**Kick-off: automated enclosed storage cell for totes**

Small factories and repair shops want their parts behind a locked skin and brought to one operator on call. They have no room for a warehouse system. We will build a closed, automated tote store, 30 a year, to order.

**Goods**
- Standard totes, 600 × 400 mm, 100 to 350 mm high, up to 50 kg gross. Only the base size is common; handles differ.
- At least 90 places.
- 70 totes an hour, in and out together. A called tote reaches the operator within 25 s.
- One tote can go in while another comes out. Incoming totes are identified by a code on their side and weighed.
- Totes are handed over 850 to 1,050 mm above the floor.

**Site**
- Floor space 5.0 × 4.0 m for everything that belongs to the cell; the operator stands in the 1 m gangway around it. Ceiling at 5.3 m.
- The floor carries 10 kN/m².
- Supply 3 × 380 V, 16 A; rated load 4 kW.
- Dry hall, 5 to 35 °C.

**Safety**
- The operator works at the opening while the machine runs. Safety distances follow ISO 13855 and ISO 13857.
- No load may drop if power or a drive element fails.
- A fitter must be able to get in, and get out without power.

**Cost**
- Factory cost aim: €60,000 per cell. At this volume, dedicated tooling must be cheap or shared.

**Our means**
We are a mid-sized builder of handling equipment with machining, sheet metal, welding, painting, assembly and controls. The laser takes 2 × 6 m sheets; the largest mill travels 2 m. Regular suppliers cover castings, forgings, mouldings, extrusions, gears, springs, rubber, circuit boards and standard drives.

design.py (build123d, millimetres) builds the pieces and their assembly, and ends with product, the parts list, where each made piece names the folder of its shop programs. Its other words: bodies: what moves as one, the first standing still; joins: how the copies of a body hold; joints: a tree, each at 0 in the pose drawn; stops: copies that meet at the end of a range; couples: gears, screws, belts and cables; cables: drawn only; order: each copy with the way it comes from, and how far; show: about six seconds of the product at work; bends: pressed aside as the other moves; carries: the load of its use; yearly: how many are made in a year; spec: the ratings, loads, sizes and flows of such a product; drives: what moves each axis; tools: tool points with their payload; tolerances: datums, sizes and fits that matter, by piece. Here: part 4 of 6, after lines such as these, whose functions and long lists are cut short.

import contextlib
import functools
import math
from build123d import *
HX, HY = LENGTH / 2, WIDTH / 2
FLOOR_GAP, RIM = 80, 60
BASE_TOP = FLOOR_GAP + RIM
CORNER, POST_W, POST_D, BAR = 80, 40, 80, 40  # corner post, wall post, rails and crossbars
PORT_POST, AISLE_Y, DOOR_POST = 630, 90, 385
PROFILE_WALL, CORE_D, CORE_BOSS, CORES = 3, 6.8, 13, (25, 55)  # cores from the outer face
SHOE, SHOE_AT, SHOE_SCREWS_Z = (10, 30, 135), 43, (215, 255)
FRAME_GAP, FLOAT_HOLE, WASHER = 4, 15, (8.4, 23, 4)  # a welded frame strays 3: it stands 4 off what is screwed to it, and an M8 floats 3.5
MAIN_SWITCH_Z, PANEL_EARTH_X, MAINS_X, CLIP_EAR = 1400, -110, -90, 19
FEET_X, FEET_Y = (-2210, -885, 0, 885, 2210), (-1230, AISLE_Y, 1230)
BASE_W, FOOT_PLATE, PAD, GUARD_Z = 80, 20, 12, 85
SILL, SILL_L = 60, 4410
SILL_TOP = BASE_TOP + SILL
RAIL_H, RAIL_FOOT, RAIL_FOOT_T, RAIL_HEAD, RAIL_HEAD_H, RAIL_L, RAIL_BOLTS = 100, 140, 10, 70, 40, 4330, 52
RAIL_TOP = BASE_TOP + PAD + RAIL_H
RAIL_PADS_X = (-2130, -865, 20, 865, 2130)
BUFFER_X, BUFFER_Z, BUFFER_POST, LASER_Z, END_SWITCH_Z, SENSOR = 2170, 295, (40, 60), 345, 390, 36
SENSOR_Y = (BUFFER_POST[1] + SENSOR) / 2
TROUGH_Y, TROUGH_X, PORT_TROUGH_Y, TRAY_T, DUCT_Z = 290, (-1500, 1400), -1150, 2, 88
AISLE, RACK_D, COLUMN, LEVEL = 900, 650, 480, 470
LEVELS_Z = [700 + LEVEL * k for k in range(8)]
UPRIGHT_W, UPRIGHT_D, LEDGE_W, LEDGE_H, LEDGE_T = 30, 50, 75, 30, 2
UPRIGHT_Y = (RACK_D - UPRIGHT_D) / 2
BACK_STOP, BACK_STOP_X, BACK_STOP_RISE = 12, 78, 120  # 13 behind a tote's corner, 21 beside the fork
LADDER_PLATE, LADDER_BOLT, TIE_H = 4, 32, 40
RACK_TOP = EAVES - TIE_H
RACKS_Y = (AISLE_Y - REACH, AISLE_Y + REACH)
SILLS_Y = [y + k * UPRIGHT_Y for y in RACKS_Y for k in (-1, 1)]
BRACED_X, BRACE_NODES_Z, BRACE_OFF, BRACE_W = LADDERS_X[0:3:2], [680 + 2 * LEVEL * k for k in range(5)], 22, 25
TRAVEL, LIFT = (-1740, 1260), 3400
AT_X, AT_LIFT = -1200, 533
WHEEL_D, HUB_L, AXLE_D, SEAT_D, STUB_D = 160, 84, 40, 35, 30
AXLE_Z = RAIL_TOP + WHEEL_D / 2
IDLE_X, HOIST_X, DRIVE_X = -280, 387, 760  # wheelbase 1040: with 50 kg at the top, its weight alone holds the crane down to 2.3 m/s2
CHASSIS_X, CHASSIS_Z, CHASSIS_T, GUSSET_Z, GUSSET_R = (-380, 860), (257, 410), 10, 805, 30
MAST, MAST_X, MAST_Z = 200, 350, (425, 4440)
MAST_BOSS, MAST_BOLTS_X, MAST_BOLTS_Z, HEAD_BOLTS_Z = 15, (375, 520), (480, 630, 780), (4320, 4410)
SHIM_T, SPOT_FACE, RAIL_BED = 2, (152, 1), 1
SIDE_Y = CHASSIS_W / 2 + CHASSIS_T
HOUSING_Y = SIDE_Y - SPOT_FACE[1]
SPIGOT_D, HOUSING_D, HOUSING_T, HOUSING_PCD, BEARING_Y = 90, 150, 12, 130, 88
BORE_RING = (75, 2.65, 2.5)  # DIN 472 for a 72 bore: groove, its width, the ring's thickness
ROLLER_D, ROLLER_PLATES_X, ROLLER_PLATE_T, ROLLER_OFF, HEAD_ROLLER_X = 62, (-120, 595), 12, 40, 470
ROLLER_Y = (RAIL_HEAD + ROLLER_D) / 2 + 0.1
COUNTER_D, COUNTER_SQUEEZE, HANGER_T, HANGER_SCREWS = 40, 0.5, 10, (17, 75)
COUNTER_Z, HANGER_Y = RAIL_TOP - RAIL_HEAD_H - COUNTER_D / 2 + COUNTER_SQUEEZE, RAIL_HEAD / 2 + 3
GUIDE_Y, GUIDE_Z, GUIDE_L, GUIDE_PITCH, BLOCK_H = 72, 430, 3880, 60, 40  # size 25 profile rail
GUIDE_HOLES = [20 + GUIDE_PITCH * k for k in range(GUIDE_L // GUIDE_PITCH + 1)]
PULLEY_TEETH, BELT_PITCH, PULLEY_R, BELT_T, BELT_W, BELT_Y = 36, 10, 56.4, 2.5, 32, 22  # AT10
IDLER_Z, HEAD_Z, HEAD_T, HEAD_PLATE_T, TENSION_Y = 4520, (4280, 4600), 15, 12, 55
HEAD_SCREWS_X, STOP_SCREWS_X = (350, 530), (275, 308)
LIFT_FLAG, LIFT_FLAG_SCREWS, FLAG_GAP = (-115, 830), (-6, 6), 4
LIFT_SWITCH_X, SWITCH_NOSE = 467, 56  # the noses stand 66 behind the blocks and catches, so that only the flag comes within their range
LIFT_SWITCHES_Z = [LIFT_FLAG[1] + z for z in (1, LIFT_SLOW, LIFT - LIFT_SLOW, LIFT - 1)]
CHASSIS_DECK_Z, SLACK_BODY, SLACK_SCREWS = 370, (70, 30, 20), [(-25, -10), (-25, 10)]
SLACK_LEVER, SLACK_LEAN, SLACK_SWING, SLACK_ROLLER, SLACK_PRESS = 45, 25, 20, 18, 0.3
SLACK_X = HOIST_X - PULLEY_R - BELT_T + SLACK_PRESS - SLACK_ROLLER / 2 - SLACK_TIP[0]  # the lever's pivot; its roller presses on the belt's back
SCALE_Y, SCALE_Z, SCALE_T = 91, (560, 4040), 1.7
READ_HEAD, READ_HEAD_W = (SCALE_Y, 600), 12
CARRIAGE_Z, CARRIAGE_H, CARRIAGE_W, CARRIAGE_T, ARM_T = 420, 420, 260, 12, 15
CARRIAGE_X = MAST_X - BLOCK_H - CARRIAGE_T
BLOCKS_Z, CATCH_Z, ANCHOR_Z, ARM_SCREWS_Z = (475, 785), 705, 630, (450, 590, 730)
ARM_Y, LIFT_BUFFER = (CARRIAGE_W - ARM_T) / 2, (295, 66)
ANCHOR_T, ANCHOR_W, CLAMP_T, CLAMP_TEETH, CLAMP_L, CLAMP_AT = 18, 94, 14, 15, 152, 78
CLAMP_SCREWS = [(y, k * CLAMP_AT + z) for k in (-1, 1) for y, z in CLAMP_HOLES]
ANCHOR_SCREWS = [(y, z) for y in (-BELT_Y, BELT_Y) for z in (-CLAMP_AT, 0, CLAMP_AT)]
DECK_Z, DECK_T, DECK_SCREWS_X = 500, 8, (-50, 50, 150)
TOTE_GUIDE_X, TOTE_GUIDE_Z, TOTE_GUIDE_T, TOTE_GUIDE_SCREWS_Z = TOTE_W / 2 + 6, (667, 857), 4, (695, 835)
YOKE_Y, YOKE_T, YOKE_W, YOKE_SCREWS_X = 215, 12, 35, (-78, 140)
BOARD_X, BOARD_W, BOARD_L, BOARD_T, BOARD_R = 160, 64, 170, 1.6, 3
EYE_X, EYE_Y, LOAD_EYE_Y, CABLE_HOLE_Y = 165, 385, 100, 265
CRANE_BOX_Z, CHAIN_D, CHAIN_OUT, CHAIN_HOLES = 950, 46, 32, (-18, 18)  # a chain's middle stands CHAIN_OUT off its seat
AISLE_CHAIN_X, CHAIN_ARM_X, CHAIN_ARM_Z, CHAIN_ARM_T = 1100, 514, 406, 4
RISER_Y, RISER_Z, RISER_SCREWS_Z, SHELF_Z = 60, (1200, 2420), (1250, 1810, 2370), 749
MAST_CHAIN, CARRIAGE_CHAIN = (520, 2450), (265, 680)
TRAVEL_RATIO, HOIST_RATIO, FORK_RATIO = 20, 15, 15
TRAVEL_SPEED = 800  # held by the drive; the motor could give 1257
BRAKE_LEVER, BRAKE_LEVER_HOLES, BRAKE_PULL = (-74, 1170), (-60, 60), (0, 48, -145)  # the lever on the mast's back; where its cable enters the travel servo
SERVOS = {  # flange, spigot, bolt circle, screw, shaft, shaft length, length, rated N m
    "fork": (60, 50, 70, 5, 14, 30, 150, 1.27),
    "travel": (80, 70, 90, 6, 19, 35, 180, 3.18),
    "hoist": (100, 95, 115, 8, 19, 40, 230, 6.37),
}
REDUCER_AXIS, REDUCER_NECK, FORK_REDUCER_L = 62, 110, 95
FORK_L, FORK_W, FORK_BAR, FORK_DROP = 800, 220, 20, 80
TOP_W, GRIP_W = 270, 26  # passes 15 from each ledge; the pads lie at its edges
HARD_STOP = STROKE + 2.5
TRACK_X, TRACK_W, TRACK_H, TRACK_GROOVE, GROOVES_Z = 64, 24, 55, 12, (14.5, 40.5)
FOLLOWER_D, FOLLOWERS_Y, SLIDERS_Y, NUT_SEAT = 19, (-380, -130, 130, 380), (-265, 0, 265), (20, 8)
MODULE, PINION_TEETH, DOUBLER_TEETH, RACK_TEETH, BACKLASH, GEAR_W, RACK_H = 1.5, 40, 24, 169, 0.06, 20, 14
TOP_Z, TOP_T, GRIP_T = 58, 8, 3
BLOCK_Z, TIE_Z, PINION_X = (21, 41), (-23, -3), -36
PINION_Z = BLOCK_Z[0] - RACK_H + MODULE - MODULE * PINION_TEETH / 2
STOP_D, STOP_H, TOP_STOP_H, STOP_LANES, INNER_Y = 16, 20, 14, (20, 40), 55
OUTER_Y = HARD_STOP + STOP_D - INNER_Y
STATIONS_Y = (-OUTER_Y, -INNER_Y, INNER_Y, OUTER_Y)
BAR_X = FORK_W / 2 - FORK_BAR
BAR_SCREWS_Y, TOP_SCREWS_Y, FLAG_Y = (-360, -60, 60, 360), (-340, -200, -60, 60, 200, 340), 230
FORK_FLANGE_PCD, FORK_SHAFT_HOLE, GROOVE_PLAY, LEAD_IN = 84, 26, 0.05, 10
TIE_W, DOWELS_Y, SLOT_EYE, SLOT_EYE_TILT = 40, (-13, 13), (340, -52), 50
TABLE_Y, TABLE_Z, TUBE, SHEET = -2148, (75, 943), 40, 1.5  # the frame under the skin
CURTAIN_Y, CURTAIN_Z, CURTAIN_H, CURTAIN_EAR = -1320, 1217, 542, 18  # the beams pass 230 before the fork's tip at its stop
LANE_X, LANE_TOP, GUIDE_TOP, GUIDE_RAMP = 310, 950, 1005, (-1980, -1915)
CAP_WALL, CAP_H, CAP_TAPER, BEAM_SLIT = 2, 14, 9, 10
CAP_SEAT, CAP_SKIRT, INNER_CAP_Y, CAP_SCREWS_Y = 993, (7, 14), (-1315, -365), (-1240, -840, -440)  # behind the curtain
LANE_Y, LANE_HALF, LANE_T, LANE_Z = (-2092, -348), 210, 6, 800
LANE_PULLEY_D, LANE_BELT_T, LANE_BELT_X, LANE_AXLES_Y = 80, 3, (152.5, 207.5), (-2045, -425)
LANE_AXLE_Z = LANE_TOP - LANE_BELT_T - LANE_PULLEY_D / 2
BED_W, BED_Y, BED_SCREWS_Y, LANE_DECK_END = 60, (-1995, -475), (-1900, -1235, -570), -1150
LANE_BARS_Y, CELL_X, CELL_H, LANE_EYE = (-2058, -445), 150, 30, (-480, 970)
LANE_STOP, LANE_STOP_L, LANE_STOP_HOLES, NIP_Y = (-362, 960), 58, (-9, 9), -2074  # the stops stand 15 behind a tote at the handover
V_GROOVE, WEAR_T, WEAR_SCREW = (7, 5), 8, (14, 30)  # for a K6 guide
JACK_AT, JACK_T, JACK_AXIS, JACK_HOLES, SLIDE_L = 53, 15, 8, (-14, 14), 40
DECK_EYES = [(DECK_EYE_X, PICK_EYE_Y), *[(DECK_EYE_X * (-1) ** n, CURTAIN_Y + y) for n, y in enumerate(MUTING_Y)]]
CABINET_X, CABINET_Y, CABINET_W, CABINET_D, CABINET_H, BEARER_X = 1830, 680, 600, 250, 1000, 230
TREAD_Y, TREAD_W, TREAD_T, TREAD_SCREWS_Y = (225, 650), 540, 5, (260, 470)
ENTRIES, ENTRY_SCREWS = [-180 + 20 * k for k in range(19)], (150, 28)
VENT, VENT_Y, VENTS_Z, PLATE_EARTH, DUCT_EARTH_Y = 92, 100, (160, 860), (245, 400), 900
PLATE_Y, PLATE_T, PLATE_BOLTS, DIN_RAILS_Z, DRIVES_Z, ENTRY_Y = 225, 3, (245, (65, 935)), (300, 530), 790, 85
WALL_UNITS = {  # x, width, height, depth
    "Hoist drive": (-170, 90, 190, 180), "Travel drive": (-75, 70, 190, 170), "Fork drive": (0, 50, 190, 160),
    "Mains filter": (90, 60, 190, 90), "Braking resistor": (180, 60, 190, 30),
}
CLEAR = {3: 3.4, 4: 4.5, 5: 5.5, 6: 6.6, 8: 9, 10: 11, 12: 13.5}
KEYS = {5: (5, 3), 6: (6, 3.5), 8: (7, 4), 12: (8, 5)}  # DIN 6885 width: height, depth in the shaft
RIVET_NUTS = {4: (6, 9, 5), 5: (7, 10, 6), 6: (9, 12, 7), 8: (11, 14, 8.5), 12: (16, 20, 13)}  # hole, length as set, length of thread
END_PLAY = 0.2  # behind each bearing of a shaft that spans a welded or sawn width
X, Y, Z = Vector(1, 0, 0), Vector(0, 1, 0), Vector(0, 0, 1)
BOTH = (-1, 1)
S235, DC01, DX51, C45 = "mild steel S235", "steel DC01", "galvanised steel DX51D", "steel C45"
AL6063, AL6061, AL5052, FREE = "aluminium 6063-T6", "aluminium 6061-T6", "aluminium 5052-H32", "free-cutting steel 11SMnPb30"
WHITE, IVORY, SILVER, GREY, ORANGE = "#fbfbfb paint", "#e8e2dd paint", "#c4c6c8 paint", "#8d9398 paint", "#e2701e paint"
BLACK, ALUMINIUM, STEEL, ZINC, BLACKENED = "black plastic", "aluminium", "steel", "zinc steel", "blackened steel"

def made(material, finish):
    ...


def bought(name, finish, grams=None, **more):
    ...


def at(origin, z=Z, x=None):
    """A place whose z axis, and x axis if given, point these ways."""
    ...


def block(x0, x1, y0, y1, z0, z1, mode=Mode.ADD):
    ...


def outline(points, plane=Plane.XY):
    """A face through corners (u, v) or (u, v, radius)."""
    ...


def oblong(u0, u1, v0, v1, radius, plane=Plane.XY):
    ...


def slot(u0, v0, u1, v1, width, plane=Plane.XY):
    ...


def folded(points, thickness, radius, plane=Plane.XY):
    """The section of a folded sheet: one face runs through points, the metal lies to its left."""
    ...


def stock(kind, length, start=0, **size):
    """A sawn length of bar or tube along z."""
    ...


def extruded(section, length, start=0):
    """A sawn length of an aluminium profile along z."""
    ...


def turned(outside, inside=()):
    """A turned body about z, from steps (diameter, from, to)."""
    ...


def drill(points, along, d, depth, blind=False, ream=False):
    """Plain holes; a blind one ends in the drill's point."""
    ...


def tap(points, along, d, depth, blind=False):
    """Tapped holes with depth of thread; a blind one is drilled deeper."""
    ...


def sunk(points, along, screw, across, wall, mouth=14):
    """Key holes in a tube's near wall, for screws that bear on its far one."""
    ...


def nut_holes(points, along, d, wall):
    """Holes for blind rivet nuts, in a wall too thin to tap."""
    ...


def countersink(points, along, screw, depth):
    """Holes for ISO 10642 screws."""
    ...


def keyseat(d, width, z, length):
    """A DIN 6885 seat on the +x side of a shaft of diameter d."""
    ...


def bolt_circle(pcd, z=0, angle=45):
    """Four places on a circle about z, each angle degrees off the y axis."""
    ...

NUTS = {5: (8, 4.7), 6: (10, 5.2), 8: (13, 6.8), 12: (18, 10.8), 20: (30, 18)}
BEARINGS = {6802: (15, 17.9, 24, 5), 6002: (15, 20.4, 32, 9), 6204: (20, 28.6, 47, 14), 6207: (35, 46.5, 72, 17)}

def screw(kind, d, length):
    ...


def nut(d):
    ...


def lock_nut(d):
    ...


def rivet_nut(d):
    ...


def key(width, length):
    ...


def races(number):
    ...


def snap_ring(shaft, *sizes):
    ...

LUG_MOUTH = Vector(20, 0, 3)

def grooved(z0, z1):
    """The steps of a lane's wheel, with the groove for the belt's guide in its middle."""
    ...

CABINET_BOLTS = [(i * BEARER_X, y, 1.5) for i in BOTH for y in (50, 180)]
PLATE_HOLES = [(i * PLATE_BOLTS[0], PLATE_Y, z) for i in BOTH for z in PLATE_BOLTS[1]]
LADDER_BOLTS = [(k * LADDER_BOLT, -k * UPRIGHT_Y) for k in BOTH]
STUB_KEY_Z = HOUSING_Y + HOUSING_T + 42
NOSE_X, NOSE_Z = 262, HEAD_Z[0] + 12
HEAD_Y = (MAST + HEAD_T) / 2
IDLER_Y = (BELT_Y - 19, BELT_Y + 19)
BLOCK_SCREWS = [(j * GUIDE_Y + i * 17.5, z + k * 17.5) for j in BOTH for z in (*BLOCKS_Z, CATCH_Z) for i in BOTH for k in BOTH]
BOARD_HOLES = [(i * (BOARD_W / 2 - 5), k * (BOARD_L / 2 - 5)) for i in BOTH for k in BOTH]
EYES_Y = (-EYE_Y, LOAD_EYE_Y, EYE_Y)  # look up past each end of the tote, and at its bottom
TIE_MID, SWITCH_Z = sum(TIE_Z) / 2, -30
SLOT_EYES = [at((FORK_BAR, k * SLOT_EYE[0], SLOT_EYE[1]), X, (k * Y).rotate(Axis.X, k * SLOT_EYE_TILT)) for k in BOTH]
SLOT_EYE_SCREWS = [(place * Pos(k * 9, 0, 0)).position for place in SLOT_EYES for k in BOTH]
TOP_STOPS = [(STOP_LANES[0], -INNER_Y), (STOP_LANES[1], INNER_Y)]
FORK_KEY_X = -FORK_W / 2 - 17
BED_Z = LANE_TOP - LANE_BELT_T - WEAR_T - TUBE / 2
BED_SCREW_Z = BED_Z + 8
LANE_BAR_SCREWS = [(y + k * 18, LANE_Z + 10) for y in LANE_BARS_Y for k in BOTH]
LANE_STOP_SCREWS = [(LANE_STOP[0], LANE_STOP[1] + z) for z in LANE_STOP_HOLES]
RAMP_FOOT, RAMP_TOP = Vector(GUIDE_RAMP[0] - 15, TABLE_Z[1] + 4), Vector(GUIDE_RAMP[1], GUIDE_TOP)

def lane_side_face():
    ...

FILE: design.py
@bought("clip-on edge strip for 6 plate, tapered lips, polyethylene, cut to length 650", "#3b3d35 plastic", 45, material="HDPE")
def make_guide_cap():  # the dark strip on a lane side's edge; a tote's rim that is lifted slides up its lip
    edge = [Vector(CURTAIN_Y - BEAM_SLIT / 2, GUIDE_TOP), RAMP_TOP, (2 * RAMP_FOOT + RAMP_TOP) / 3]
    ways = [(b - a).normalized() for a, b in zip(edge, edge[1:])]
    ends = zip([ways[0], *ways], [*ways, ways[-1]])
    back = [corner - Z.cross(a + b) * (CAP_WALL / (1 + a.dot(b))) for corner, (a, b) in zip(edge, ends)]
    half, lip = LANE_T / 2 + CAP_WALL, LANE_T / 2 + 0.2
    side = [(half, 0), (half, CAP_TAPER - CAP_H), (lip, -CAP_H)]
    with BuildPart() as p:
        with BuildLine(Plane.YZ) as path:
            FilletPolyline(*[(c.X, c.Y) for c in back], radius=CAP_H + 1)
        sweep(outline(side + [(-u, v) for u, v in side[::-1]], Plane.XZ.offset(-back[0].X)).moved(Pos(0, 0, back[0].Y)), path.line)
        extrude(lane_side_face(), LANE_T / 2, both=True, mode=Mode.SUBTRACT)
    return p.part

@made("HDPE", "#3b3d35 plastic")
def make_inner_guide_cap():  # lies behind the side's inner face, and its slope leads in a tote that is set down up to 18 off centre
    (wall, drop), top, length = CAP_SKIRT, GUIDE_TOP + CAP_WALL - CAP_SEAT, INNER_CAP_Y[1] - INNER_CAP_Y[0]
    back = LANE_T + wall
    with BuildPart() as p:
        extruded(outline([(0.5, 0), (0.5, 1), (8, top), (back, top), (back, -drop), (LANE_T, -drop), (LANE_T, 0)]), length, -length / 2)
        drill([(back, -drop / 2, y - sum(INNER_CAP_Y) / 2) for y in CAP_SCREWS_Y], -X, 7, wall)  # room for it to grow
    return p.part


@made(AL5052, "#b9b6ab paint")
def make_lane_side():
    t = LANE_T
    with BuildPart() as p:
        extrude(lane_side_face(), t / 2, both=True)
        extrude(slot(LANE_AXLES_Y[1] - 12, LANE_AXLE_Z, LANE_AXLES_Y[1] + 8, LANE_AXLE_Z, 12.4, Plane.YZ), t, both=True, mode=Mode.SUBTRACT)  # tensions the belt
        extrude(slot(CURTAIN_Y, LANE_TOP + 4, CURTAIN_Y, GUIDE_TOP + 5, BEAM_SLIT, Plane.YZ), t, both=True, mode=Mode.SUBTRACT)  # passes the curtain's lowest beams
        tap([(t / 2, LANE_AXLES_Y[1] - JACK_AT, LANE_AXLE_Z + z) for z in JACK_HOLES], -X, 5, t)
        tap([(t / 2, y, CAP_SEAT - CAP_SKIRT[1] / 2) for y in CAP_SCREWS_Y], -X, 5, t)
        drill([(t / 2, LANE_AXLES_Y[0], LANE_AXLE_Z)], -X, 26, t)
        tap([(t / 2, LANE_AXLES_Y[0] + k * 35, LANE_AXLE_Z) for k in BOTH], -X, 6, t)
        drill([(t / 2, y, z) for y, z in (*LANE_BAR_SCREWS, *LANE_STOP_SCREWS, *[(y, BED_SCREW_Z) for y in BED_SCREWS_Y])], -X, CLEAR[6], t)
        drill([(t / 2, *LANE_EYE)], -X, 8, t)
        countersink([(-t / 2, LANE_EYE[0] + k * 12, LANE_EYE[1]) for k in BOTH], X, 3, t)  # the eye's screws lie flush where a tote's rim slides
    return p.part


@functools.cache
def bed_section():
    """A 60 x 40 tube with two lips that hold the wear strip."""
    top, h, w = -TUBE / 2, BED_W / 2, PROFILE_WALL
    half = [(-top, h, 2), (top - 6, h, 0.5), (top - 6, h - 6, 0.5), (top - 3.5, h - 6, 0.5), (top - 3.5, h - w), (top, h - w)]
    with BuildSketch() as section:
        add(outline(half + [(u, -v, *r) for u, v, *r in half[::-1]]))
        add(oblong(top + w, -top - w, w - h, h - w, 1), mode=Mode.SUBTRACT)
    return section.sketch


@made(AL6063, ALUMINIUM)
def make_slider_bed():
    with BuildPart() as p:
        extruded(bed_section(), BED_Y[1] - BED_Y[0])
        for k in BOTH:
            nut_holes([(BED_Z - BED_SCREW_Z, k * BED_W / 2, y - BED_Y[0]) for y in BED_SCREWS_Y], -k * Y, 6, PROFILE_WALL)
        nut_holes([(-TUBE / 2, *WEAR_SCREW)], X, 5, PROFILE_WALL)
    return p.part


@made("HDPE", "black plastic")
def make_wear_strip():  # an ultra-high-molecular grade; held at one end and free to grow
    (groove, depth), h = V_GROOVE, BED_W / 2 - PROFILE_WALL - 0.3
    half = [(0, h), (-3.2, h), (-3.2, h - 3), (-WEAR_T, h - 3), (-WEAR_T, groove / 2), (depth - WEAR_T, groove / 2)]
    with BuildPart() as p:
        extruded(outline(half + [(u, -v) for u, v in half[::-1]]), BED_Y[1] - BED_Y[0])
        countersink([(-WEAR_T, *WEAR_SCREW)], X, 5, WEAR_T)
    return p.part


@made(AL6061, ALUMINIUM)
def make_lane_stop():  # reaches across just past the belt's end, and a pair leaves 304 for the fork; its bevel leads a tote's rim down, and either end takes the screws
    with BuildPart() as p:
        extruded(outline([(-8, -20), (8, -20), (8, 20), (-2, 20), (-8, 10)]), LANE_STOP_L, -LANE_STOP_L / 2)
        for k in BOTH:
            tap([(0, z, k * LANE_STOP_L / 2) for z in LANE_STOP_HOLES], -k * Z, 6, 16, blind=True)
    return p.part


@made(AL6061, ALUMINIUM)
def make_idler_slide():  # holds the idler's stud square while the jack screw pushes it
    with BuildPart() as p:
        stock("rect", JACK_T, w=SLIDE_L, h=50)
        drill([(0, 0, 0)], Z, 12.2, JACK_T)
    return p.part


@made(AL6061, ALUMINIUM)
def make_jack_block():
    with BuildPart() as p:
        stock("rect", JACK_T, w=16, h=40)
        drill([(0, z, 0) for z in JACK_HOLES], Z, CLEAR[5], JACK_T)
        tap([(-8, 0, JACK_AXIS)], X, 6, 16)
    return p.part


@made(AL6061, ALUMINIUM)
def make_lane_bar():
    with BuildPart() as p:
        stock("rect", 2 * LANE_HALF, -LANE_HALF, w=20, h=60)
        for k in BOTH:
            tap([(0, i * 18, k * LANE_HALF) for i in BOTH], -k * Z, 6, 16, blind=True)
        tap([(-10, 0, k * CELL_X) for k in BOTH], X, 8, 20)
        drill([(-10, 0, k * 20) for k in BOTH], X, CLEAR[6], 20)
    return p.part


@made(DC01, "#35623f paint")
def make_lane_deck():
    x, z = LANE_HALF - BED_W, LANE_TOP - LANE_BELT_T
    with BuildPart() as p:
        extrude(folded([(x, BED_SCREW_Z - 9), (x, z), (-x, z), (-x, BED_SCREW_Z - 9)], SHEET, 2, Plane.XZ.offset(-LANE_Y[0])), LANE_DECK_END - LANE_Y[0], dir=Y)
        for k in BOTH:
            drill([(k * x, y, BED_SCREW_Z) for y in BED_SCREWS_Y[:2]], -k * X, CLEAR[6], SHEET)
        drill([(u, y, z) for u, y in DECK_EYES], -Z, 8, SHEET)
        drill([(u, y + k * 12, z) for u, y in DECK_EYES for k in BOTH], -Z, CLEAR[3], SHEET)
    return p.part


LANE_PULLEY_X, LANE_PULLEY_W, SHAFT_FLAT, SET_SCREW_AT = sum(LANE_BELT_X) / 2, 56, (8.5, 16), 15
SHAFT_FLATS_AT = [k * LANE_PULLEY_X + SET_SCREW_AT for k in BOTH]
LANE_SHAFT_L = 2 * (LANE_HALF + LANE_T + 22)


@made(C45, STEEL)
def make_lane_shaft():  # from bar ground to h6
    with BuildPart() as p:
        stock("round", LANE_SHAFT_L, -LANE_SHAFT_L / 2, d=20)
        keyseat(20, 6, 0, 50)
        for z in SHAFT_FLATS_AT:
            block(SHAFT_FLAT[0], 10, -10, 10, z - SHAFT_FLAT[1] / 2, z + SHAFT_FLAT[1] / 2, Mode.SUBTRACT)
    return p.part


@made(AL6061, ALUMINIUM)
def make_lane_pulley():
    h = LANE_PULLEY_W / 2
    with BuildPart() as p:
        turned(grooved(-h, h), [(20.04, -h, h)])
        tap([(LANE_PULLEY_D / 2, 0, SET_SCREW_AT)], -X, 8, LANE_PULLEY_D / 2 - 8)
    return p.part


@made(AL6061, ALUMINIUM)
def make_lane_spacer():
    with BuildPart() as p:
        turned([(30, 0, CELL_H)], [(CLEAR[8], 0, CELL_H)])
    return p.part


# ======== Control cabinet


@made(S235, GREY)
def make_cabinet_bearer():  # reaches into the aisle, under the tread plate
    start = TREAD_Y[0] - RACKS_Y[1]
    with BuildPart() as p:
        stock("box", RACK_D / 2 + 5 - start, start, w=TIE_H, h=SILL, wall=4)
        sunk([(-TIE_H / 2, 0, k * UPRIGHT_Y) for k in BOTH], X, 8, TIE_H, 4)
        nut_holes([(-TIE_H / 2, 0, CABINET_Y + y - RACKS_Y[1]) for _, y, _ in CABINET_BOLTS[:2]], X, 8, 4)
        nut_holes([(-TIE_H / 2, 0, y - RACKS_Y[1]) for y in TREAD_SCREWS_Y], X, 6, 4)
    return p.part


TREAD_SCREWS = [(k * BEARER_X, y) for k in BOTH for y in TREAD_SCREWS_Y]


@made(AL5052, ALUMINIUM)
def make_tread_plate():  # the fitter's floor before the cabinet, over the cable duct; of chequer plate
    with BuildPart() as p:
        extrude(oblong(-TREAD_W / 2, TREAD_W / 2, *TREAD_Y, 10), TREAD_T)
        drill([(x, y, TREAD_T) for x, y in TREAD_SCREWS], -Z, CLEAR[6], TREAD_T)
    return p.part


UNIT_SCREWS = {name: [(x, DRIVES_Z + k * (h / 2 + 11)) for k in BOTH] for name, (x, _, h, _) in WALL_UNITS.items()}
DIN_SCREWS = [(k * 238, z) for z in DIN_RAILS_Z for k in BOTH]
PLATE_NUTS = [(x, 0, z) for x, z in (*DIN_SCREWS, *[p for pair in UNIT_SCREWS.values() for p in pair])]


@made(DX51, ZINC)
def make_mounting_plate():
    with BuildPart() as p:
        extrude(oblong(-270, 270, 40, CABINET_H - 40, 8, Plane.XZ), PLATE_T, dir=Y)
        drill([(x, 0, z) for x, _, z in PLATE_HOLES], Y, CLEAR[8], PLATE_T)
        nut_holes(PLATE_NUTS, Y, 5, PLATE_T)
        drill([(PLATE_EARTH[0], 0, PLATE_EARTH[1])], Y, 5, PLATE_T)
    return p.part


# ======== Assembly: each put() places copies and is a step of the order
# Screws and studs on the crane, the fork and the lanes that have no lock nut are set with threadlocker.

PLACES, BODIES, JOINS, ORDER, HOLDS = {}, {"frame": []}, [], [], {}
_frames, _steps = [(Location(), "frame")], [ORDER]


def world(point):
    return (_frames[-1][0] * Pos(point)).position


def heading(way):
    return world(way) - world((0, 0, 0))


def numbers(vector):
    return [round(v, 3) + 0.0 for v in Vector(vector)]


@contextlib.contextmanager
def within(place=Location(), body=None):
    _frames.append((_frames[-1][0] * place, body or _frames[-1][1]))
    yield
    _frames.pop()


@contextlib.contextmanager
def group(name, way, travel):
    """What is put inside is built aside, and then comes from way."""
    _steps.append([])
    yield
    steps = _steps.pop()
    _steps[-1] += [{"group": name, "steps": steps}, {"put": ["@" + name], "from": numbers(heading(way)), "travel": travel}]


def copy(name, place, body=None):
    PLACES.setdefault(name, []).append(_frames[-1][0] * place)
    label = f"{name}-{len(PLACES[name])}"
    BODIES.setdefault(body or _frames[-1][1], []).append(label)
    return label


def step(labels, way=Z, travel=100, **how):
    _steps[-1].append({"put": labels, **(how or {"from": numbers(heading(way)), "travel": travel})})
    return labels


def put(name, places, way=Z, travel=100, body=None, **how):
    """One copy at a place, or a list of copies at a list of places."""
    labels = step([copy(name, p, body) for p in (places if isinstance(places, list) else [places])], way, travel, **how)
    return labels if isinstance(places, list) else labels[0]


def unit(parts, way, travel=100):
    """The parts (name, place, body) of one bought unit."""
    return step([copy(*part) for part in parts], way, travel)


def screws(kind, d, length, points, along, body=None, travel=None, **how):
    return put(screw(kind, d, length), [at(p, -Vector(along)) for p in points], -Vector(along), travel or length + 2, body, **how)


def moves(*ways):
    return [numbers(heading(way)) for way in ways]


def join(kind, first, *others):
    JOINS.extend([first, other, kind] for other in others)


def rivet_nuts(d, host, points, along):
    join("crimp", host, *put(rivet_nut(d), [at(p, -Vector(along)) for p in points], -Vector(along), RIVET_NUTS[d][1] + 2))


def shims(points, way, side, travel=60):
    """Shims that stand on faces at these points, which look along way, and are slid in from side."""
    put("Frame shim", [at(p, way, Z) for p in points], side, travel)


def floating_screws(length, points, along, **how):
    """M8 screws on heavy washers, in holes that let them float."""
    put("Heavy washer", [at(p, -along) for p in points], -along, length + 2, **how)
    screws("Cap", 8, length, [Vector(p) - along * WASHER[2] for p in points], along, **how)


def lug(name, place):
    """A ring terminal, whose barrel points along x of place."""
    put("Earth lug", place, Plane(place).z_dir, 12)
    HOLDS[name] = (world((place * Pos(LUG_MOUTH)).position), heading(Plane(place).x_dir))


def earth(name, host, place, sheet):
    """A stud pressed through a sheet from z = 0 of place, with a ring terminal and a nut on it."""
    with within(place):
        join("press", host, put("Earth stud", Location(), -Z, 12))
        lug(name, Pos(0, 0, sheet))
        put(nut(5), Pos(0, 0, sheet + 1), Z, 12)


def lying(origin, along):
    return at(origin, along, -Z)


def bearing(number, place, way, travel, shaft, housing, bodies):
    inner, outer = unit([(name, place, body) for name, body in zip(races(number), bodies)], way, travel)
    for ring, seat in ((inner, shaft), (outer, housing)):
        if seat:
            join("press", ring, seat)
    return inner, outer


JOINTS, COUPLES, STOPS, DRIVES, BENDS = [], [], [], [], []


def joint(name, kind, on, point, axis, moves=None, **more):
    JOINTS.append({"name": name, "type": kind, "on": on, "moves": moves or name, "at": numbers(world(point)), "axis": numbers(heading(axis)), **more})


def couple(follows, drive, between, **how):
    COUPLES.append({"follows": follows, "drive": drive, "between": list(between), **how})


def chain_end(length):
    put("Chain end", Location(), Z, 20)
    screws("Button", 6, length, [(x, 0, 4) for x in CHAIN_HOLES], -Z)


WALLS = {"front": at((0, -HY, 0), Z, X), "door": at((HX, 0, 0), Z, Y), "rear": at((0, HY, 0), Z, -X), "far": at((-HX, 0, 0), Z, -Y)}
BAYS = {  # half the wall, and the centre and half pitch of its two posts
    "front": (HX, 0, PORT_POST), "door": (HY, AISLE_Y, DOOR_POST), "rear": (HX, 0, PORT_POST), "far": (HY, -AISLE_Y, DOOR_POST),
}


def shoe_faces(wall):
    """The faces of a wall's corner post and its two posts that are screwed to a shoe, and the way each looks."""
    half, mid, spread = BAYS[wall]
    return [(CORNER - half, X), *[(mid + k * (spread + POST_W / 2), k * X) for k in BOTH]]


def base():
    mid, under = FLOOR_GAP + RIM / 2, FLOOR_GAP - FOOT_PLATE
    cross = put("Base cross tube", [lying((x, 0, mid), Y) for x in FEET_X[1:-1]])
    duct = put("Cable duct", at((CABINET_X, 0, DUCT_Z), -Y, X))
    earth("base earth", duct, at((CABINET_X + ENTRIES[-1], DUCT_EARTH_Y, DUCT_Z), Z, -Y), TRAY_T)
    long = [put("Base long tube", lying((0, k * (HY - RIM / 2), mid), -k * X), k * Y) for k in BOTH]
    for tube in long:
        join("weld", tube, *cross, duct)
    ends = []
    for i in BOTH:
        ends.append(put("Base end tube", lying((i * FEET_X[-1], 0, mid), Y), i * X))
        join("weld", put("Floor guard", Pos(i * (FEET_X[-1] + FEET_X[-2]) / 2, 0, GUARD_Z), -Z, 30), ends[-1], cross[1 + i], *long)
        join("weld", put("Rear guard", Pos(i * FEET_X[-2] / 2, HY - RIM, GUARD_Z), -Z, 30), cross[1], cross[1 + i], long[1])
        for k, tube in zip(BOTH, long):
            plate = put("Corner plate", at((i * (HX - CORNER / 2), k * (HY - CORNER / 2), under + FOOT_PLATE / 2), i * k * Z, -i * X), -Z, 30)
            join("weld", plate, tube, ends[-1])
    for wall, tube in zip(WALLS, (long[0], ends[1], long[1], ends[0])):
        with within(WALLS[wall]):
            join("weld", tube, *put("Post shoe", [Pos(x + way.X * (FRAME_GAP + SHOE[0] / 2), SHOE_AT, BASE_TOP) for x, way in shoe_faces(wall)]))
    tubes = [ends[0], *cross, ends[1]]
    for x, tube in zip(FEET_X, tubes):
        join("weld", tube, *put("Foot plate", [lying((x, y, under + FOOT_PLATE / 2), Y) for y in (FEET_Y if tube in cross else FEET_Y[1:2])], -Z, 30))
    for x, tube in zip(RAIL_PADS_X, tubes):
        side = 1 if tube == ends[1] else -1
        pad = put("Rail pad", at((x, AISLE_Y, BASE_TOP), Z, side * X))
        join("weld", pad, tube)
        if tube in ends:
            join("weld", pad, put("Buffer post", at((side * (BUFFER_X + BUFFER_POST[0] / 2), AISLE_Y, BASE_TOP + PAD), Z, side * X)))
    for start, y in ((TROUGH_X[0], AISLE_Y + TROUGH_Y), (TROUGH_X[0] + 200, PORT_TROUGH_Y)):
        join("weld", put("Trough", at((start, y, BASE_TOP), X, Y)), *cross)
    for y, sill in zip(SILLS_Y, put("Sill", [lying((0, y, BASE_TOP + SILL / 2), X) for y in SILLS_Y])):
        join("weld", sill, *tubes)
        HOLDS[y, SILL_TOP] = sill
    with within(at((MAINS_X, HY - RIM, mid), -Y, X)):
        rivet_nuts(5, long[1], [(CLIP_EAR, 0, 0)], -Z)
        put("Cord clamp", Location(), Z, 20)
        screws("Button", 5, 12, [(CLIP_EAR, 0, 2)], -Z)
    feet = [(x, y) for x in FEET_X for y in FEET_Y]
    put(nut(20), [Pos(x, y, under - NUTS[20][1]) for x, y in feet], -Z, 30)
    put("Foot", [Pos(x, y, 0) for x, y in feet], -Z, 70)
    HOLDS["hatch end"] = ends[1]
    HOLDS["rail"] = put("Floor rail", lying((0, AISLE_Y, BASE_TOP + PAD), X))
    screws("Cap", 10, 20, [(x, AISLE_Y + k * RAIL_BOLTS, BASE_TOP + PAD + RAIL_FOOT_T) for x in RAIL_PADS_X for k in BOTH], -Z)
    with within(Pos(AISLE_CHAIN_X, AISLE_Y + TROUGH_Y, BASE_TOP + TRAY_T)):
        chain_end(16)
        put(nut(6), [at((x, 0, -TRAY_T), -Z) for x in CHAIN_HOLES], -Z, 12)
    HOLDS["travel buffers"] = []
    for k in BOTH:
        with within(Pos(0, AISLE_Y, 0)):
            HOLDS["travel buffers"].append(put("Travel buffer", at((k * BUFFER_X, 0, BUFFER_Z), -k * X), -k * X, 20))
            for name, side, z in (("End switch", 1, END_SWITCH_Z), ("Slow switch", -1, END_SWITCH_Z), ("Laser sensor", 1, LASER_Z))[: 3 if k > 0 else 2]:
                x = k * (BUFFER_X + BUFFER_POST[0] / 2)
                put(name, at((x, side * SENSOR_Y, z), -k * X, Z), side * Y, 20)
                screws("Cap", 4, 45, [(x, side * (SENSOR_Y + SENSOR / 2), z + i * 9) for i in BOTH], -side * Y)


def servo(size, place, reducer_input, output, axis_body, on, ratio):
    """Plugs a servo into its reducer; place has its z toward the motor."""
    name, (_, _, pcd, bolt, *_) = size.capitalize(), SERVOS[size]
    with within(place):
        motor = at((0, 0, 0), -Z, X)
        case, rotor = unit([(f"{name} servo", motor, None), (f"{name} rotor", motor, f"{size} rotor")], Z, 45)
        screws("Cap", bolt, 20, bolt_circle(pcd, 8), -Z)
        joint(f"{size} rotor", "hinge", on, (0, 0, 0), Z)
    couple(f"{size} rotor", axis_body, (reducer_input, output), ratio=ratio, unit=True)
    return [case, rotor]


def crane_axle(x, body, size=None, ratio=None):
    """An axle with its bearings, housings and drive; it points to -y. Its wheel or pulleys are held up from below, and it is pushed through them by the side's bore."""
    with within(at((x, 0, AXLE_Z), -Y, Z)):
        with within(body=body):
            if size == "hoist":
                wheels = [put("Lift pulley", at((0, 0, 0), k * Z, X), -X, 170) for k in BOTH]
            else:
                wheels = unit([("Wheel hub", Location(), None), ("Wheel tyre", Location(), None)], -X, 170)[1:]
            with group(body, -Z, 330):
                shaft = put("Drive axle" if size else "Idle axle", Location(), X)
                put(key(12, 80), Pos(AXLE_D / 2 - KEYS[12][1], 0, 0), X, 10)
            put("Axle sleeve", Pos(0, 0, HUB_L / 2), Z, 170)
        for k in BOTH:
            with within(at((0, 0, 0), k * Z, X)):
                with group(f"{body} housing {k}", Z, 130):
                    put("Bearing housing", Pos(0, 0, HOUSING_Y))
                    bearing(6207, Pos(0, 0, BEARING_Y), -Z, 30, shaft, None, (body, None))
                    put("Bore ring", Pos(0, 0, BEARING_Y - END_PLAY - BORE_RING[1]), in_place="opened")
                if k < 0 or not size:
                    screws("Cap", 8, 20, bolt_circle(HOUSING_PCD, HOUSING_Y + HOUSING_T, 30), -Z)
        joint(body, "hinge", "crane", (0, 0, 0), -Z)
        if not size:
            return wheels, None
        put(key(8, 56), Pos(STUB_D / 2 - KEYS[8][1], 0, STUB_KEY_Z), X, 10, body)
        name = size.capitalize()
        with within(Pos(0, 0, HOUSING_Y + HOUSING_T)):
            neck = at((REDUCER_NECK, 0, REDUCER_AXIS), X, Z)
            _, gear_in, gear_out = unit([(f"{name} reducer", Location(), None), (f"{name} reducer input", neck * at((0, 0, 0), -Z, X), f"{size} rotor"), (f"{name} reducer output", Location(), body)], Z, 90)
            screws("Cap", 8, 35, bolt_circle(HOUSING_PCD, 12, 30), -Z)
            return wheels, servo(size, neck, gear_in, gear_out, body, "crane", ratio)


def guide_rollers(x, z, way, thickness, **nuts):
    """A pair that grips the rail; their studs pass a plate whose face is at z."""
    put("Guide roller", [at((x, k * ROLLER_Y, z), way) for k in BOTH], way, 30)
    put(lock_nut(12), [at(Vector(x, k * ROLLER_Y, z) - way * thickness, -way) for k in BOTH], -way, 18, **nuts)


def counter_rollers(x):
    """A pair that runs under the rail's head."""
    pitch, y = HANGER_SCREWS
    for k in BOTH:
        with group(f"hanger {x} {k}", k * Y, 80):
            put("Roller hanger", lying((x, k * HANGER_Y, CHASSIS_Z[0]), k * X))
            seat = at((x, k * HANGER_Y, COUNTER_Z), -k * Y)
            unit([("Counter roller", seat, None), ("Counter tyre", seat, None)], -k * Y, 30)
            put(lock_nut(12), at((x, k * (HANGER_Y + HANGER_T), COUNTER_Z), k * Y), k * Y, 20)
    screws("Cap", 10, 25, [(x + i * pitch, k * y, CHASSIS_Z[0] + ROLLER_PLATE_T) for i in BOTH for k in BOTH], -Z)


def flat_switches(places):
    """Inductive switches, whose noses point along -x of these places."""
    way = Plane(places[0]).z_dir
    put("Flat switch", places, way, 10)
    screws("Cap", 4, 20, [(place * Pos(k * 7, 0, 12)).position for place in places for k in BOTH], -way)


def slack_switch(y, body):
    """Under the chassis deck. The taut belt holds its lever back; a slack or broken one is pushed aside, and the contacts open."""
    half = SLACK_BODY[2] / 2
    with within(Pos(SLACK_X, y, CHASSIS_DECK_Z - half)):
        _, lever = unit([("Slack switch", Location(), None), ("Slack lever", Location(), body)], -Z, 160)
        screws("Cap", 4, 30, [(u, v, -half) for u, v in SLACK_SCREWS], Z)
        joint(body, "hinge", "crane", (0, 0, 0), Y, range=[0, SLACK_SWING], holds_by="load")
    return lever


def fork():
    rack_z = RACK_H / 2
    with within(body="fork middle"):
        drive_rack = put("Rack", at((PINION_X, 0, BLOCK_Z[0] - rack_z), Y, X))
        put("Cross block", [Pos(0, y, 0) for y in STATIONS_Y])
        screws("Cap", 5, 25, [(PINION_X, y, BLOCK_Z[1]) for y in STATIONS_Y], -Z)
        ends = [(STOP_LANES[0], -OUTER_Y), (STOP_LANES[1], OUTER_Y)]
        dogs = put("Stop pin", [at((x, y, BLOCK_Z[0]), -Z) for x, y in ends], -Z, 30)
        screws("Cap", 6, 25, [(x, y, BLOCK_Z[0] - STOP_H + 7) for x, y in ends], Z)
        top_posts = put("Top stop pin", [Pos(x, -y, BLOCK_Z[1]) for x, y in ends], Z, 30)
        screws("Cap", 6, 20, [(x, -y, BLOCK_Z[1] + TOP_STOP_H - 6) for x, y in ends], -Z)
        for k in BOTH:
            if k > 0:
                with within(at((0, 0, TRACK_H / 2), X, Z)), group("doubler", Z, 150):
                    pin = put("Doubling pin", Location(), X)
                    with group("doubling pinion", -Z, 90):
                        doubler = put("Doubling pinion", Location(), X, body="doubler")
                        for i in BOTH:
                            bearing(6802, at((0, 0, i * (GEAR_W / 2 - BEARINGS[6802][3])), i * Z), i * Z, 10, pin, doubler, (None, "doubler"))
                    put(snap_ring(15, 14.3, 1.8, 1), Pos(0, 0, -GEAR_W / 2 - 1), in_place="opened")
                    joint("doubler", "hinge", "fork middle", (0, 0, 0), Z)
            put("Track", at((k * TRACK_X, 0, 0), Z, k * X), k * X, 30)
            screws("Countersunk", 6, 20, [(k * (TRACK_X + TRACK_W - TRACK_GROOVE), y, z) for y in STATIONS_Y for z in GROOVES_Z], -k * X)
    with group("fixed rack", -Z, 60):
        for y, tie in zip(STATIONS_Y, put("Base tie", [lying((0, y, TIE_MID), X) for y in STATIONS_Y])):
            for k in BOTH:
                join("press", tie, *put("Dowel", [at((k * (BAR_X - 10), y + v, TIE_MID), k * X) for v in DOWELS_Y], k * X, 12))
        fixed_rack = put("Rack", at((0, 0, TIE_Z[1] + rack_z), -Y, X))
        screws("Cap", 5, 25, [(0, y, TIE_Z[0]) for y in STATIONS_Y], Z)
        middles = [(STOP_LANES[0], INNER_Y), (STOP_LANES[1], -INNER_Y)]
        posts = put("Stop pin", [Pos(x, y, TIE_Z[1]) for x, y in middles], Z, 30)
        screws("Cap", 6, 25, [(x, y, TIE_Z[1] + STOP_H - 7) for x, y in middles], -Z)
    with within(at((0, 0, PINION_Z), X, Z), "fork shaft"), group("fork shaft", -X, 70):
        shaft = put("Fork shaft", Location(), X)
        put(key(6, 18), Pos(9 - KEYS[6][1], 0, PINION_X), X, 10)
        pinion = put("Fork pinion", Pos(0, 0, PINION_X), -Z, 120)
        put("Pinion sleeve", Pos(0, 0, -BAR_X), -Z, 100)
        joint("fork shaft", "hinge", "carriage", (0, 0, 0), Z)

    def rollers(z):
        put("Cam follower", [at((0, y, z), -X) for y in FOLLOWERS_Y], -X, 22)
        put(nut(8), [at((FORK_BAR - NUT_SEAT[1], y, z), X) for y in FOLLOWERS_Y], X, 12)
        put("Slider", [at((0, y, z), -X) for y in SLIDERS_Y], -X, 20)

    for k in BOTH:
        with within(at((k * BAR_X, 0, 0), Z, k * X)):
            with group(f"base bar {k}", X, 60):
                bar = put("Base bar", Location())
                rollers(GROOVES_Z[0])
                bearing(6002, at((0, 0, PINION_Z), X), -X, 12, shaft, bar, ("fork shaft", None))
            screws("Cap", 8, 35, [(FORK_BAR, y, TIE_MID) for y in STATIONS_Y], -X)
            if k < 0:
                put("Slot eye", SLOT_EYES, X, 10)
                screws("Cap", 3, 20, [p + X * 12 for p in SLOT_EYE_SCREWS], -X)
    with within(body="fork top"):
        with group("fork top", Z, 30):
            top = put("Fork top", Pos(0, 0, TOP_Z))
            top_rack = put("Rack", at((0, 0, TOP_Z - rack_z), Y, X), -Z, 20)
            screws("Countersunk", 5, 14, [(0, y, TOP_Z + TOP_T) for y in STATIONS_Y], -Z)
            top_dogs = put("Top stop pin", [at((x, y, TOP_Z), -Z) for x, y in TOP_STOPS], -Z, 20)
            screws("Cap", 6, 16, [(x, y, TOP_Z - TOP_STOP_H + 6) for x, y in TOP_STOPS], Z)
        for k in BOTH:
            with within(at((k * BAR_X, 0, 0), Z, k * X)):
                with group(f"top bar {k}", X, 40):
                    put("Top bar", Location())
                    rollers(GROOVES_Z[1])
                screws("Countersunk", 6, 20, [(FORK_BAR / 2, y, TOP_Z + TOP_T) for y in TOP_SCREWS_Y], -Z)
        HOLDS["pads"] = put("Grip pad", [Pos(k * (TOP_W - GRIP_W) / 2, 0, TOP_Z + TOP_T) for k in BOTH], Z, 10)
        join("glue", top, *HOLDS["pads"])
        put("Centre flag", at((FORK_W / 2 + 6, FLAG_Y, GROOVES_Z[1]), Y, X), X, 10)
        screws("Cap", 5, 25, [(FORK_W / 2 + 12, FLAG_Y, GROOVES_Z[1])], -X)
        HOLDS["tool"] = (top, numbers(world((0, 0, TOP_Z + TOP_T + GRIP_T))))
    flat_switches([at((FORK_W / 2, FLAG_Y, SWITCH_Z), X, -Z)])
    put(key(5, 20), at((FORK_KEY_X, 0, PINION_Z + 7 - KEYS[5][1]), X, Z), Z, 10, "fork shaft")
    with within(at((-FORK_W / 2, 0, PINION_Z), -X, Z)):
        neck = at((0, 0, FORK_REDUCER_L), Z, -X)
        _, gear_in, gear_out = unit([("Fork reducer", Location(), None), ("Fork reducer input", neck * at((0, 0, 0), -Z, X), "fork rotor"), ("Fork reducer output", Location(), "fork shaft")], Z, 40)
        screws("Cap", 5, 20, bolt_circle(FORK_FLANGE_PCD, 8, 30), -Z)
        motor = servo("fork", neck, gear_in, gear_out, "fork shaft", "carriage", -FORK_RATIO)
    joint("fork", "slide", "carriage", (0, 0, TRACK_H / 2), Y, "fork middle", range=[-HARD_STOP, HARD_STOP])
    joint("fork top", "slide", "fork middle", (0, 0, TOP_Z), Y, range=[-HARD_STOP, HARD_STOP])
    for name, pairs in (("fork", zip(dogs, posts)), ("fork top", zip(top_dogs, top_posts))):
        STOPS.extend({"joint": name, "at": end, "between": list(pair)} for end, pair in zip((HARD_STOP, -HARD_STOP), pairs))
    pinion_r, doubler_r = MODULE * PINION_TEETH / 2, MODULE * DOUBLER_TEETH / 2
    couple("fork shaft", "fork", (pinion, drive_rack), ratio=-math.degrees(1 / pinion_r))
    couple("doubler", "fork", (doubler, fixed_rack), ratio=-math.degrees(1 / doubler_r))
    couple("fork top", "doubler", (top_rack, doubler), ratio=-math.radians(doubler_r))
    drive("fork", motor, "fork", FORK_RATIO, pinion_r)


def drive(name, motor, size, ratio, radius, limit=math.inf):
    """Force and speed at the joint: 3000 rpm or the drive's limit, gearing 94% efficient, peak 2.5 x rated."""
    rated = SERVOS[size][7] * ratio * 0.94 * 1000 / radius
    DRIVES.append({"joint": name, "by": motor, "rated": round(rated), "peak": round(2.5 * rated), "speed": round(min(limit, 3000 / 60 / ratio * 2 * math.pi * radius)), "brake": True})


def lift_belts():
    """Threads both belts and clamps their ends to the anchor; gives the belts and the upper clamp."""
    face = CARRIAGE_X + CARRIAGE_T
    with within(Pos(0, 0, AT_LIFT + ANCHOR_Z), "carriage"):
        clamps = put("Belt clamp", [at((face + ANCHOR_T + BELT_T + 0.2, 0, k * CLAMP_AT), -Y, Z) for k in BOTH], -X, 40)
    belts = put("Lift belt", [at((HOIST_X, k * BELT_Y, AXLE_Z), Y, Z) for k in BOTH], in_place="wound")
    with within(Pos(0, 0, AT_LIFT + ANCHOR_Z), "carriage"):
        put("Belt anchor", at((face, 0, 0), X, Y), -X, 40)
        screws("Cap", 5, 35, [(face, y, z) for y, z in CLAMP_SCREWS], X)
    return belts, clamps[1]

def load_table():
    """Arms, deck, sensors, fork and guide yokes."""
    top = DECK_Z + DECK_T
    put("Carriage arm", [Pos(0, k * ARM_Y, 0) for k in BOTH], -X, 20)
    with within(at((CARRIAGE_CHAIN[0], CARRIAGE_W / 2, CARRIAGE_CHAIN[1]), Y, Z)):
        chain_end(16)
    put("Carriage deck", Pos(0, 0, DECK_Z))
    screws("Cap", 8, 25, [(x, k * ARM_Y, top) for x in DECK_SCREWS_X for k in BOTH], -Z)
    put("Photo eye", [at((EYE_X, y, DECK_Z), -Z) for y in EYES_Y], -Z, 10)
    screws("Cap", 3, 12, [(EYE_X + i * 12, y, top) for i in BOTH for y in EYES_Y], -Z)
    put("Guide yoke", [Pos(0, k * YOKE_Y, 0) for k in BOTH], -Z, 380)
    screws("Cap", 6, 20, [(x, k * YOKE_Y, top) for x in YOKE_SCREWS_X for k in BOTH], -Z)
    put("Board spacer", [Pos(BOARD_X + x, y, top) for x, y in BOARD_HOLES], Z, 10)
    put("Sensor board", Pos(BOARD_X, 0, top + 10), Z, 20)
    screws("Cap", 3, 6, [(BOARD_X + x, y, top + 10 + BOARD_T) for x, y in BOARD_HOLES], -Z)
    with group("fork", Z, 60), within(Pos(0, 0, top + FORK_DROP)):
        fork()
    screws("Cap", 8, 25, [(k * (BAR_X + FORK_BAR / 2), y, DECK_Z) for y in BAR_SCREWS_Y for k in BOTH], Z)


def carriage():
    """Goes on from the front, over the belt anchor and the blocks that already run on the rails."""
    face = CARRIAGE_X + CARRIAGE_T
    with group("carriage plate", -X, 60):
        plate = put("Carriage plate", Pos(CARRIAGE_X, 0, CARRIAGE_Z), X)
        put("Lift flag", at((face, *LIFT_FLAG), X, Y), X, 20)
        screws("Cap", 5, 20, [(CARRIAGE_X, LIFT_FLAG[0] + y, LIFT_FLAG[1]) for y in LIFT_FLAG_SCREWS], X)
        put("Read head", Pos(face, *READ_HEAD), X, 20)
        screws("Cap", 4, 20, [(CARRIAGE_X, READ_HEAD[0], READ_HEAD[1] + k * 20) for k in BOTH], X)
    screws("Cap", 6, 20, [(CARRIAGE_X, y, z) for y, z in BLOCK_SCREWS], X)
    screws("Cap", 8, 25, [(CARRIAGE_X, y, ANCHOR_Z + z) for y, z in ANCHOR_SCREWS], X)
    with group("load table", -X, 40):
        load_table()
    screws("Cap", 8, 30, [(face, k * ARM_Y, z) for k in BOTH for z in ARM_SCREWS_Z], -X)
    for k in BOTH:
        with within(at((k * TOTE_GUIDE_X, 0, 0), Z, k * X)):
            put("Tote guide", Location(), -X, 40)
            screws("Countersunk", 5, 14, [(0, i * YOKE_Y, z) for i in BOTH for z in TOTE_GUIDE_SCREWS_Z], X)
    return plate


def crane():
    (x0, x1), (z0, z1) = CHASSIS_X, CHASSIS_Z
    with group("chassis", Z, 200):
        inner = [put("Chassis deck", Pos(0, 0, CHASSIS_DECK_Z)), put("Mast foot", Pos(MAST_X, 0, z1))]
        inner += put("Roller plate", [lying((x, 0, z0 + ROLLER_PLATE_T / 2), k * Y) for k, x in zip(BOTH, ROLLER_PLATES_X)])
        sides = [put(name, Pos(0, k * (SIDE_Y - CHASSIS_T / 2), 0), k * Y) for k, name in zip(BOTH, ("Chassis drive side", "Chassis side"))]
        ends = [put("Chassis end", Pos(x - k * CHASSIS_T / 2, 0, z0), k * X) for k, x in zip(BOTH, CHASSIS_X)]
        for side in sides:
            join("weld", side, *inner, *ends)
        for k, x in zip(BOTH, ROLLER_PLATES_X):
            guide_rollers(x - k * ROLLER_OFF, z0, -Z, ROLLER_PLATE_T, path=moves(Z * 20, k * X * 60, Z * 600))
        lower = put("Lift buffer", [Pos(LIFT_BUFFER[0], k * LIFT_BUFFER[1], CHASSIS_DECK_Z + CHASSIS_T) for k in BOTH], Z, 20)
        levers = [slack_switch(k * BELT_Y, body) for k, body in zip(BOTH, ("front slack lever", "rear slack lever"))]
        join("glue", ends[1], put("Reflector", at((x1, SENSOR_Y, LASER_Z), X), X, 10))
        mast = put("Mast", Pos(MAST_X, 0, MAST_Z[0]), Z, 420)
        put("Mast shim", [Pos(x, k * (MAST + SHIM_T) / 2, 0) for x in MAST_BOLTS_X for k in BOTH], Z, 420)
        for k in BOTH:
            screws("Cap", 10, 25, [(x, k * SIDE_Y, z) for x in MAST_BOLTS_X for z in MAST_BOLTS_Z], -k * Y)
        idle_wheel, _ = crane_axle(IDLE_X, "idle wheel")
        drive_wheel, travel_motor = crane_axle(DRIVE_X, "drive wheel", "travel", TRAVEL_RATIO)
        pulleys, hoist_motor = crane_axle(HOIST_X, "hoist shaft", "hoist", HOIST_RATIO)
    for k, x in zip(BOTH, ROLLER_PLATES_X):
        counter_rollers(x + k * ROLLER_OFF)
    seats = [Pos(MAST_X, k * GUIDE_Y, GUIDE_Z) for k in BOTH]
    join("glue", mast, *put("Rail bed", seats, in_place="poured"), put("Lift scale", Pos(MAST_X, SCALE_Y, 0), -X, 10))
    put("Lift rail", seats, -X, 30)
    screws("Cap", 6, 25, [(MAST_X - 13, k * GUIDE_Y, GUIDE_Z + z) for k in BOTH for z in GUIDE_HOLES], X)
    with within(Pos(MAST_X, 0, AT_LIFT), "carriage"):
        for k, catch in zip(BOTH, ("Left fall catch", "Fall catch")):
            for name, z in (("Guide block", BLOCKS_Z[0]), (catch, CATCH_Z), ("Guide block", BLOCKS_Z[1])):
                put(name, Pos(0, k * GUIDE_Y, z), Z, MAST_Z[1] - AT_LIFT - z)
    with within(at((HOIST_X, 0, IDLER_Z), Y, Z)), group("idlers", X, 100):
        shaft, idlers = put("Idler shaft", Location(), X), []
        for k, body in zip(BOTH, ("front idler", "rear idler")):
            with group(body, k * Z, 130):
                idlers.append(put("Head idler", Pos(0, 0, k * BELT_Y), X, body=body))
                for i in BOTH:
                    bearing(6204, at((0, 0, k * BELT_Y + i * 5), i * Z), i * Z, 20, shaft, idlers[-1], (None, body))
            put(snap_ring(20, 19, 2.6, 1.2), at((0, 0, k * IDLER_Y[1]), k * Z), in_place="opened")
            joint(body, "hinge", "crane", (0, 0, k * BELT_Y), Z)
    for k in BOTH:
        put("Head cheek", Pos(0, k * HEAD_Y, 0), k * Y, 30)
        screws("Cap", 10, 30, [(x, k * (HEAD_Y + HEAD_T / 2), z) for x in MAST_BOLTS_X for z in HEAD_BOLTS_Z], -k * Y)
    put("Head stop", lying((NOSE_X + 30, 0, NOSE_Z - 6), Y), -X)
    screws("Cap", 8, 30, [(x, k * HEAD_Y, HEAD_Z[0]) for x in STOP_SCREWS_X for k in BOTH], Z)
    upper = put("Lift buffer", [at((LIFT_BUFFER[0], k * LIFT_BUFFER[1], HEAD_Z[0]), -Z) for k in BOTH], -Z, 20)
    with group("head plate", Z, 40):
        put("Head plate", Pos(0, 0, HEAD_Z[1]))
        guide_rollers(HEAD_ROLLER_X, HEAD_Z[1] + HEAD_PLATE_T, Z, HEAD_PLATE_T)
    screws("Cap", 8, 30, [(x, k * HEAD_Y, HEAD_Z[1] + HEAD_PLATE_T) for x in HEAD_SCREWS_X for k in BOTH], -Z)
    belts, clamp = lift_belts()
    BENDS.extend([belt, lever] for belt, lever in zip(belts, levers))
    with within(Pos(0, 0, AT_LIFT), "carriage"):
        plate = carriage()
    put(nut(8), [at((HOIST_X, k * TENSION_Y, HEAD_Z[1]), -Z) for k in BOTH], -X, 100)
    screws("Hexagon", 8, 110, [(HOIST_X, k * TENSION_Y, HEAD_Z[1] + HEAD_PLATE_T) for k in BOTH], -Z)  # threaded to the head; they tension the belts
    flat_switches([at((LIFT_SWITCH_X, -MAST / 2, z), -Y, X) for z in LIFT_SWITCHES_Z])
    put("Crane box", at((MAST_X + MAST, 0, CRANE_BOX_Z), X, Y), X, 20)
    screws("Cap", 5, 10, [(MAST_X + MAST + 3, 0, CRANE_BOX_Z + k * 82) for k in BOTH], -X)
    put("Brake release", at((MAST_X + MAST, *BRAKE_LEVER), X, Y), X, 20)
    screws("Cap", 5, 10, [(MAST_X + MAST + 3, BRAKE_LEVER[0], BRAKE_LEVER[1] + z) for z in BRAKE_LEVER_HOLES], -X)
    put("Chain arm", Pos(CHAIN_ARM_X, 0, CHAIN_ARM_Z), Y, 20)
    screws("Cap", 6, 12, [(CHAIN_ARM_X + x, SIDE_Y + CHAIN_ARM_T, CHAIN_ARM_Z + 28) for x in CHAIN_HOLES], -Y)
    with within(at((CHAIN_ARM_X, TROUGH_Y, CHAIN_ARM_Z), -Z, X)):
        chain_end(16)
        put(lock_nut(6), [at((x, 0, -CHAIN_ARM_T), -Z) for x in CHAIN_HOLES], -Z, 12)
    back = MAST_X + MAST
    put("Chain arm", at((back - SIDE_Y, 0, SHELF_Z), Z, -Y), X, 20)  # the motor cables are tied to this one
    screws("Cap", 6, 10, [(back + CHAIN_ARM_T, y, SHELF_Z + 28) for y in CHAIN_HOLES], -X)
    put("Cable riser", at((back, RISER_Y, 0), Z, -Y), X, 20)
    screws("Button", 4, 8, [(back + 2, RISER_Y, z) for z in RISER_SCREWS_Z], -X)
    put("Chain spacer", Pos(MAST_CHAIN[0], (MAST + CARRIAGE_W) / 4, MAST_CHAIN[1]), Y, 20)
    with within(at((MAST_CHAIN[0], CARRIAGE_W / 2, MAST_CHAIN[1]), Y, Z)):
        chain_end(45)

    run, rise = [x - AT_X for x in TRAVEL], [-AT_LIFT, LIFT - AT_LIFT]
    joint("travel", "slide", "frame", (0, 0, RAIL_TOP), X, "crane", range=run)
    joint("lift", "slide", "crane", (MAST_X - 11, 0, AT_LIFT + sum(BLOCKS_Z) / 2), Z, "carriage", range=rise)
    STOPS.extend({"joint": "travel", "at": x, "between": [end, stop]} for x, end, stop in zip(run, ends, HOLDS["travel buffers"]))
    STOPS.extend({"joint": "lift", "at": z, "between": [plate, stop[0]]} for z, stop in zip(rise, (lower, upper)))
    for body, wheel in (("drive wheel", drive_wheel), ("idle wheel", idle_wheel)):
        couple(body, "travel", (wheel[0], HOLDS["rail"]), friction=True, ratio=math.degrees(2 / WHEEL_D))
    pitch_r = PULLEY_TEETH * BELT_PITCH / (2 * math.pi)
    couple("hoist shaft", "lift", (pulleys[0], clamp), belt=belts[1], ratio=math.degrees(1 / pitch_r))
    for body, idler, pulley, belt in zip(("front idler", "rear idler"), idlers, pulleys[::-1], belts):
        couple(body, "hoist shaft", (idler, pulley), belt=belt)
    drive("travel", travel_motor, "travel", TRAVEL_RATIO, WHEEL_D / 2, TRAVEL_SPEED)
    drive("lift", hoist_motor, "hoist", HOIST_RATIO, pitch_r)


LEDGES = {}


def foot_nuts(x, y, z):
    """Rivet nuts in the two sills or beams under a ladder plate."""
    for u, v in LADDER_BOLTS:
        rivet_nuts(8, HOLDS[y + v, z], [(x + u, y + v, z)], -Z)


def ladder(x, y, foot, columns):
    rear = 1 if y > AISLE_Y else -1
    foot_nuts(x, y, foot)
    with group(f"ladder {x} {y}", Z, 60), within(Pos(x, y, 0)):
        low = put("Ladder plate", Pos(0, 0, foot))
        kind = "Upright" if foot == SILL_TOP else "Short upright"
        posts = [put("Braced upright" if x in BRACED_X and k * y > 0 else kind, at((0, k * UPRIGHT_Y, foot + LADDER_PLATE), Z, k * X)) for k in BOTH]
        parts = [low, put("Ladder plate", Pos(0, 0, RACK_TOP - LADDER_PLATE))]
        for k in BOTH:
            column = x + k * COLUMN / 2
            if levels := columns.get(column):
                ledges = put("Ledge", [at((k * UPRIGHT_W / 2, -rear * BACK_STOP / 2, z - LEDGE_T), -k * Y, k * X) for z in levels], k * X, 20)
                if k > 0:
                    stop = "Back stop" if levels == LEVELS_Z else "Short back stop"
                    join("weld", put(stop, Pos(BACK_STOP_X, rear * (RACK_D - BACK_STOP) / 2, levels[0]), rear * Y, 20), *ledges)
                parts += ledges
                for z, ledge in zip(levels, ledges):
                    LEDGES.setdefault((column, y, z), []).append(ledge)
        for post in posts:
            join("weld", post, *parts)
    screws("Cap", 8, 20, [(x + u, y + v, foot + LADDER_PLATE) for u, v in LADDER_BOLTS], -Z)
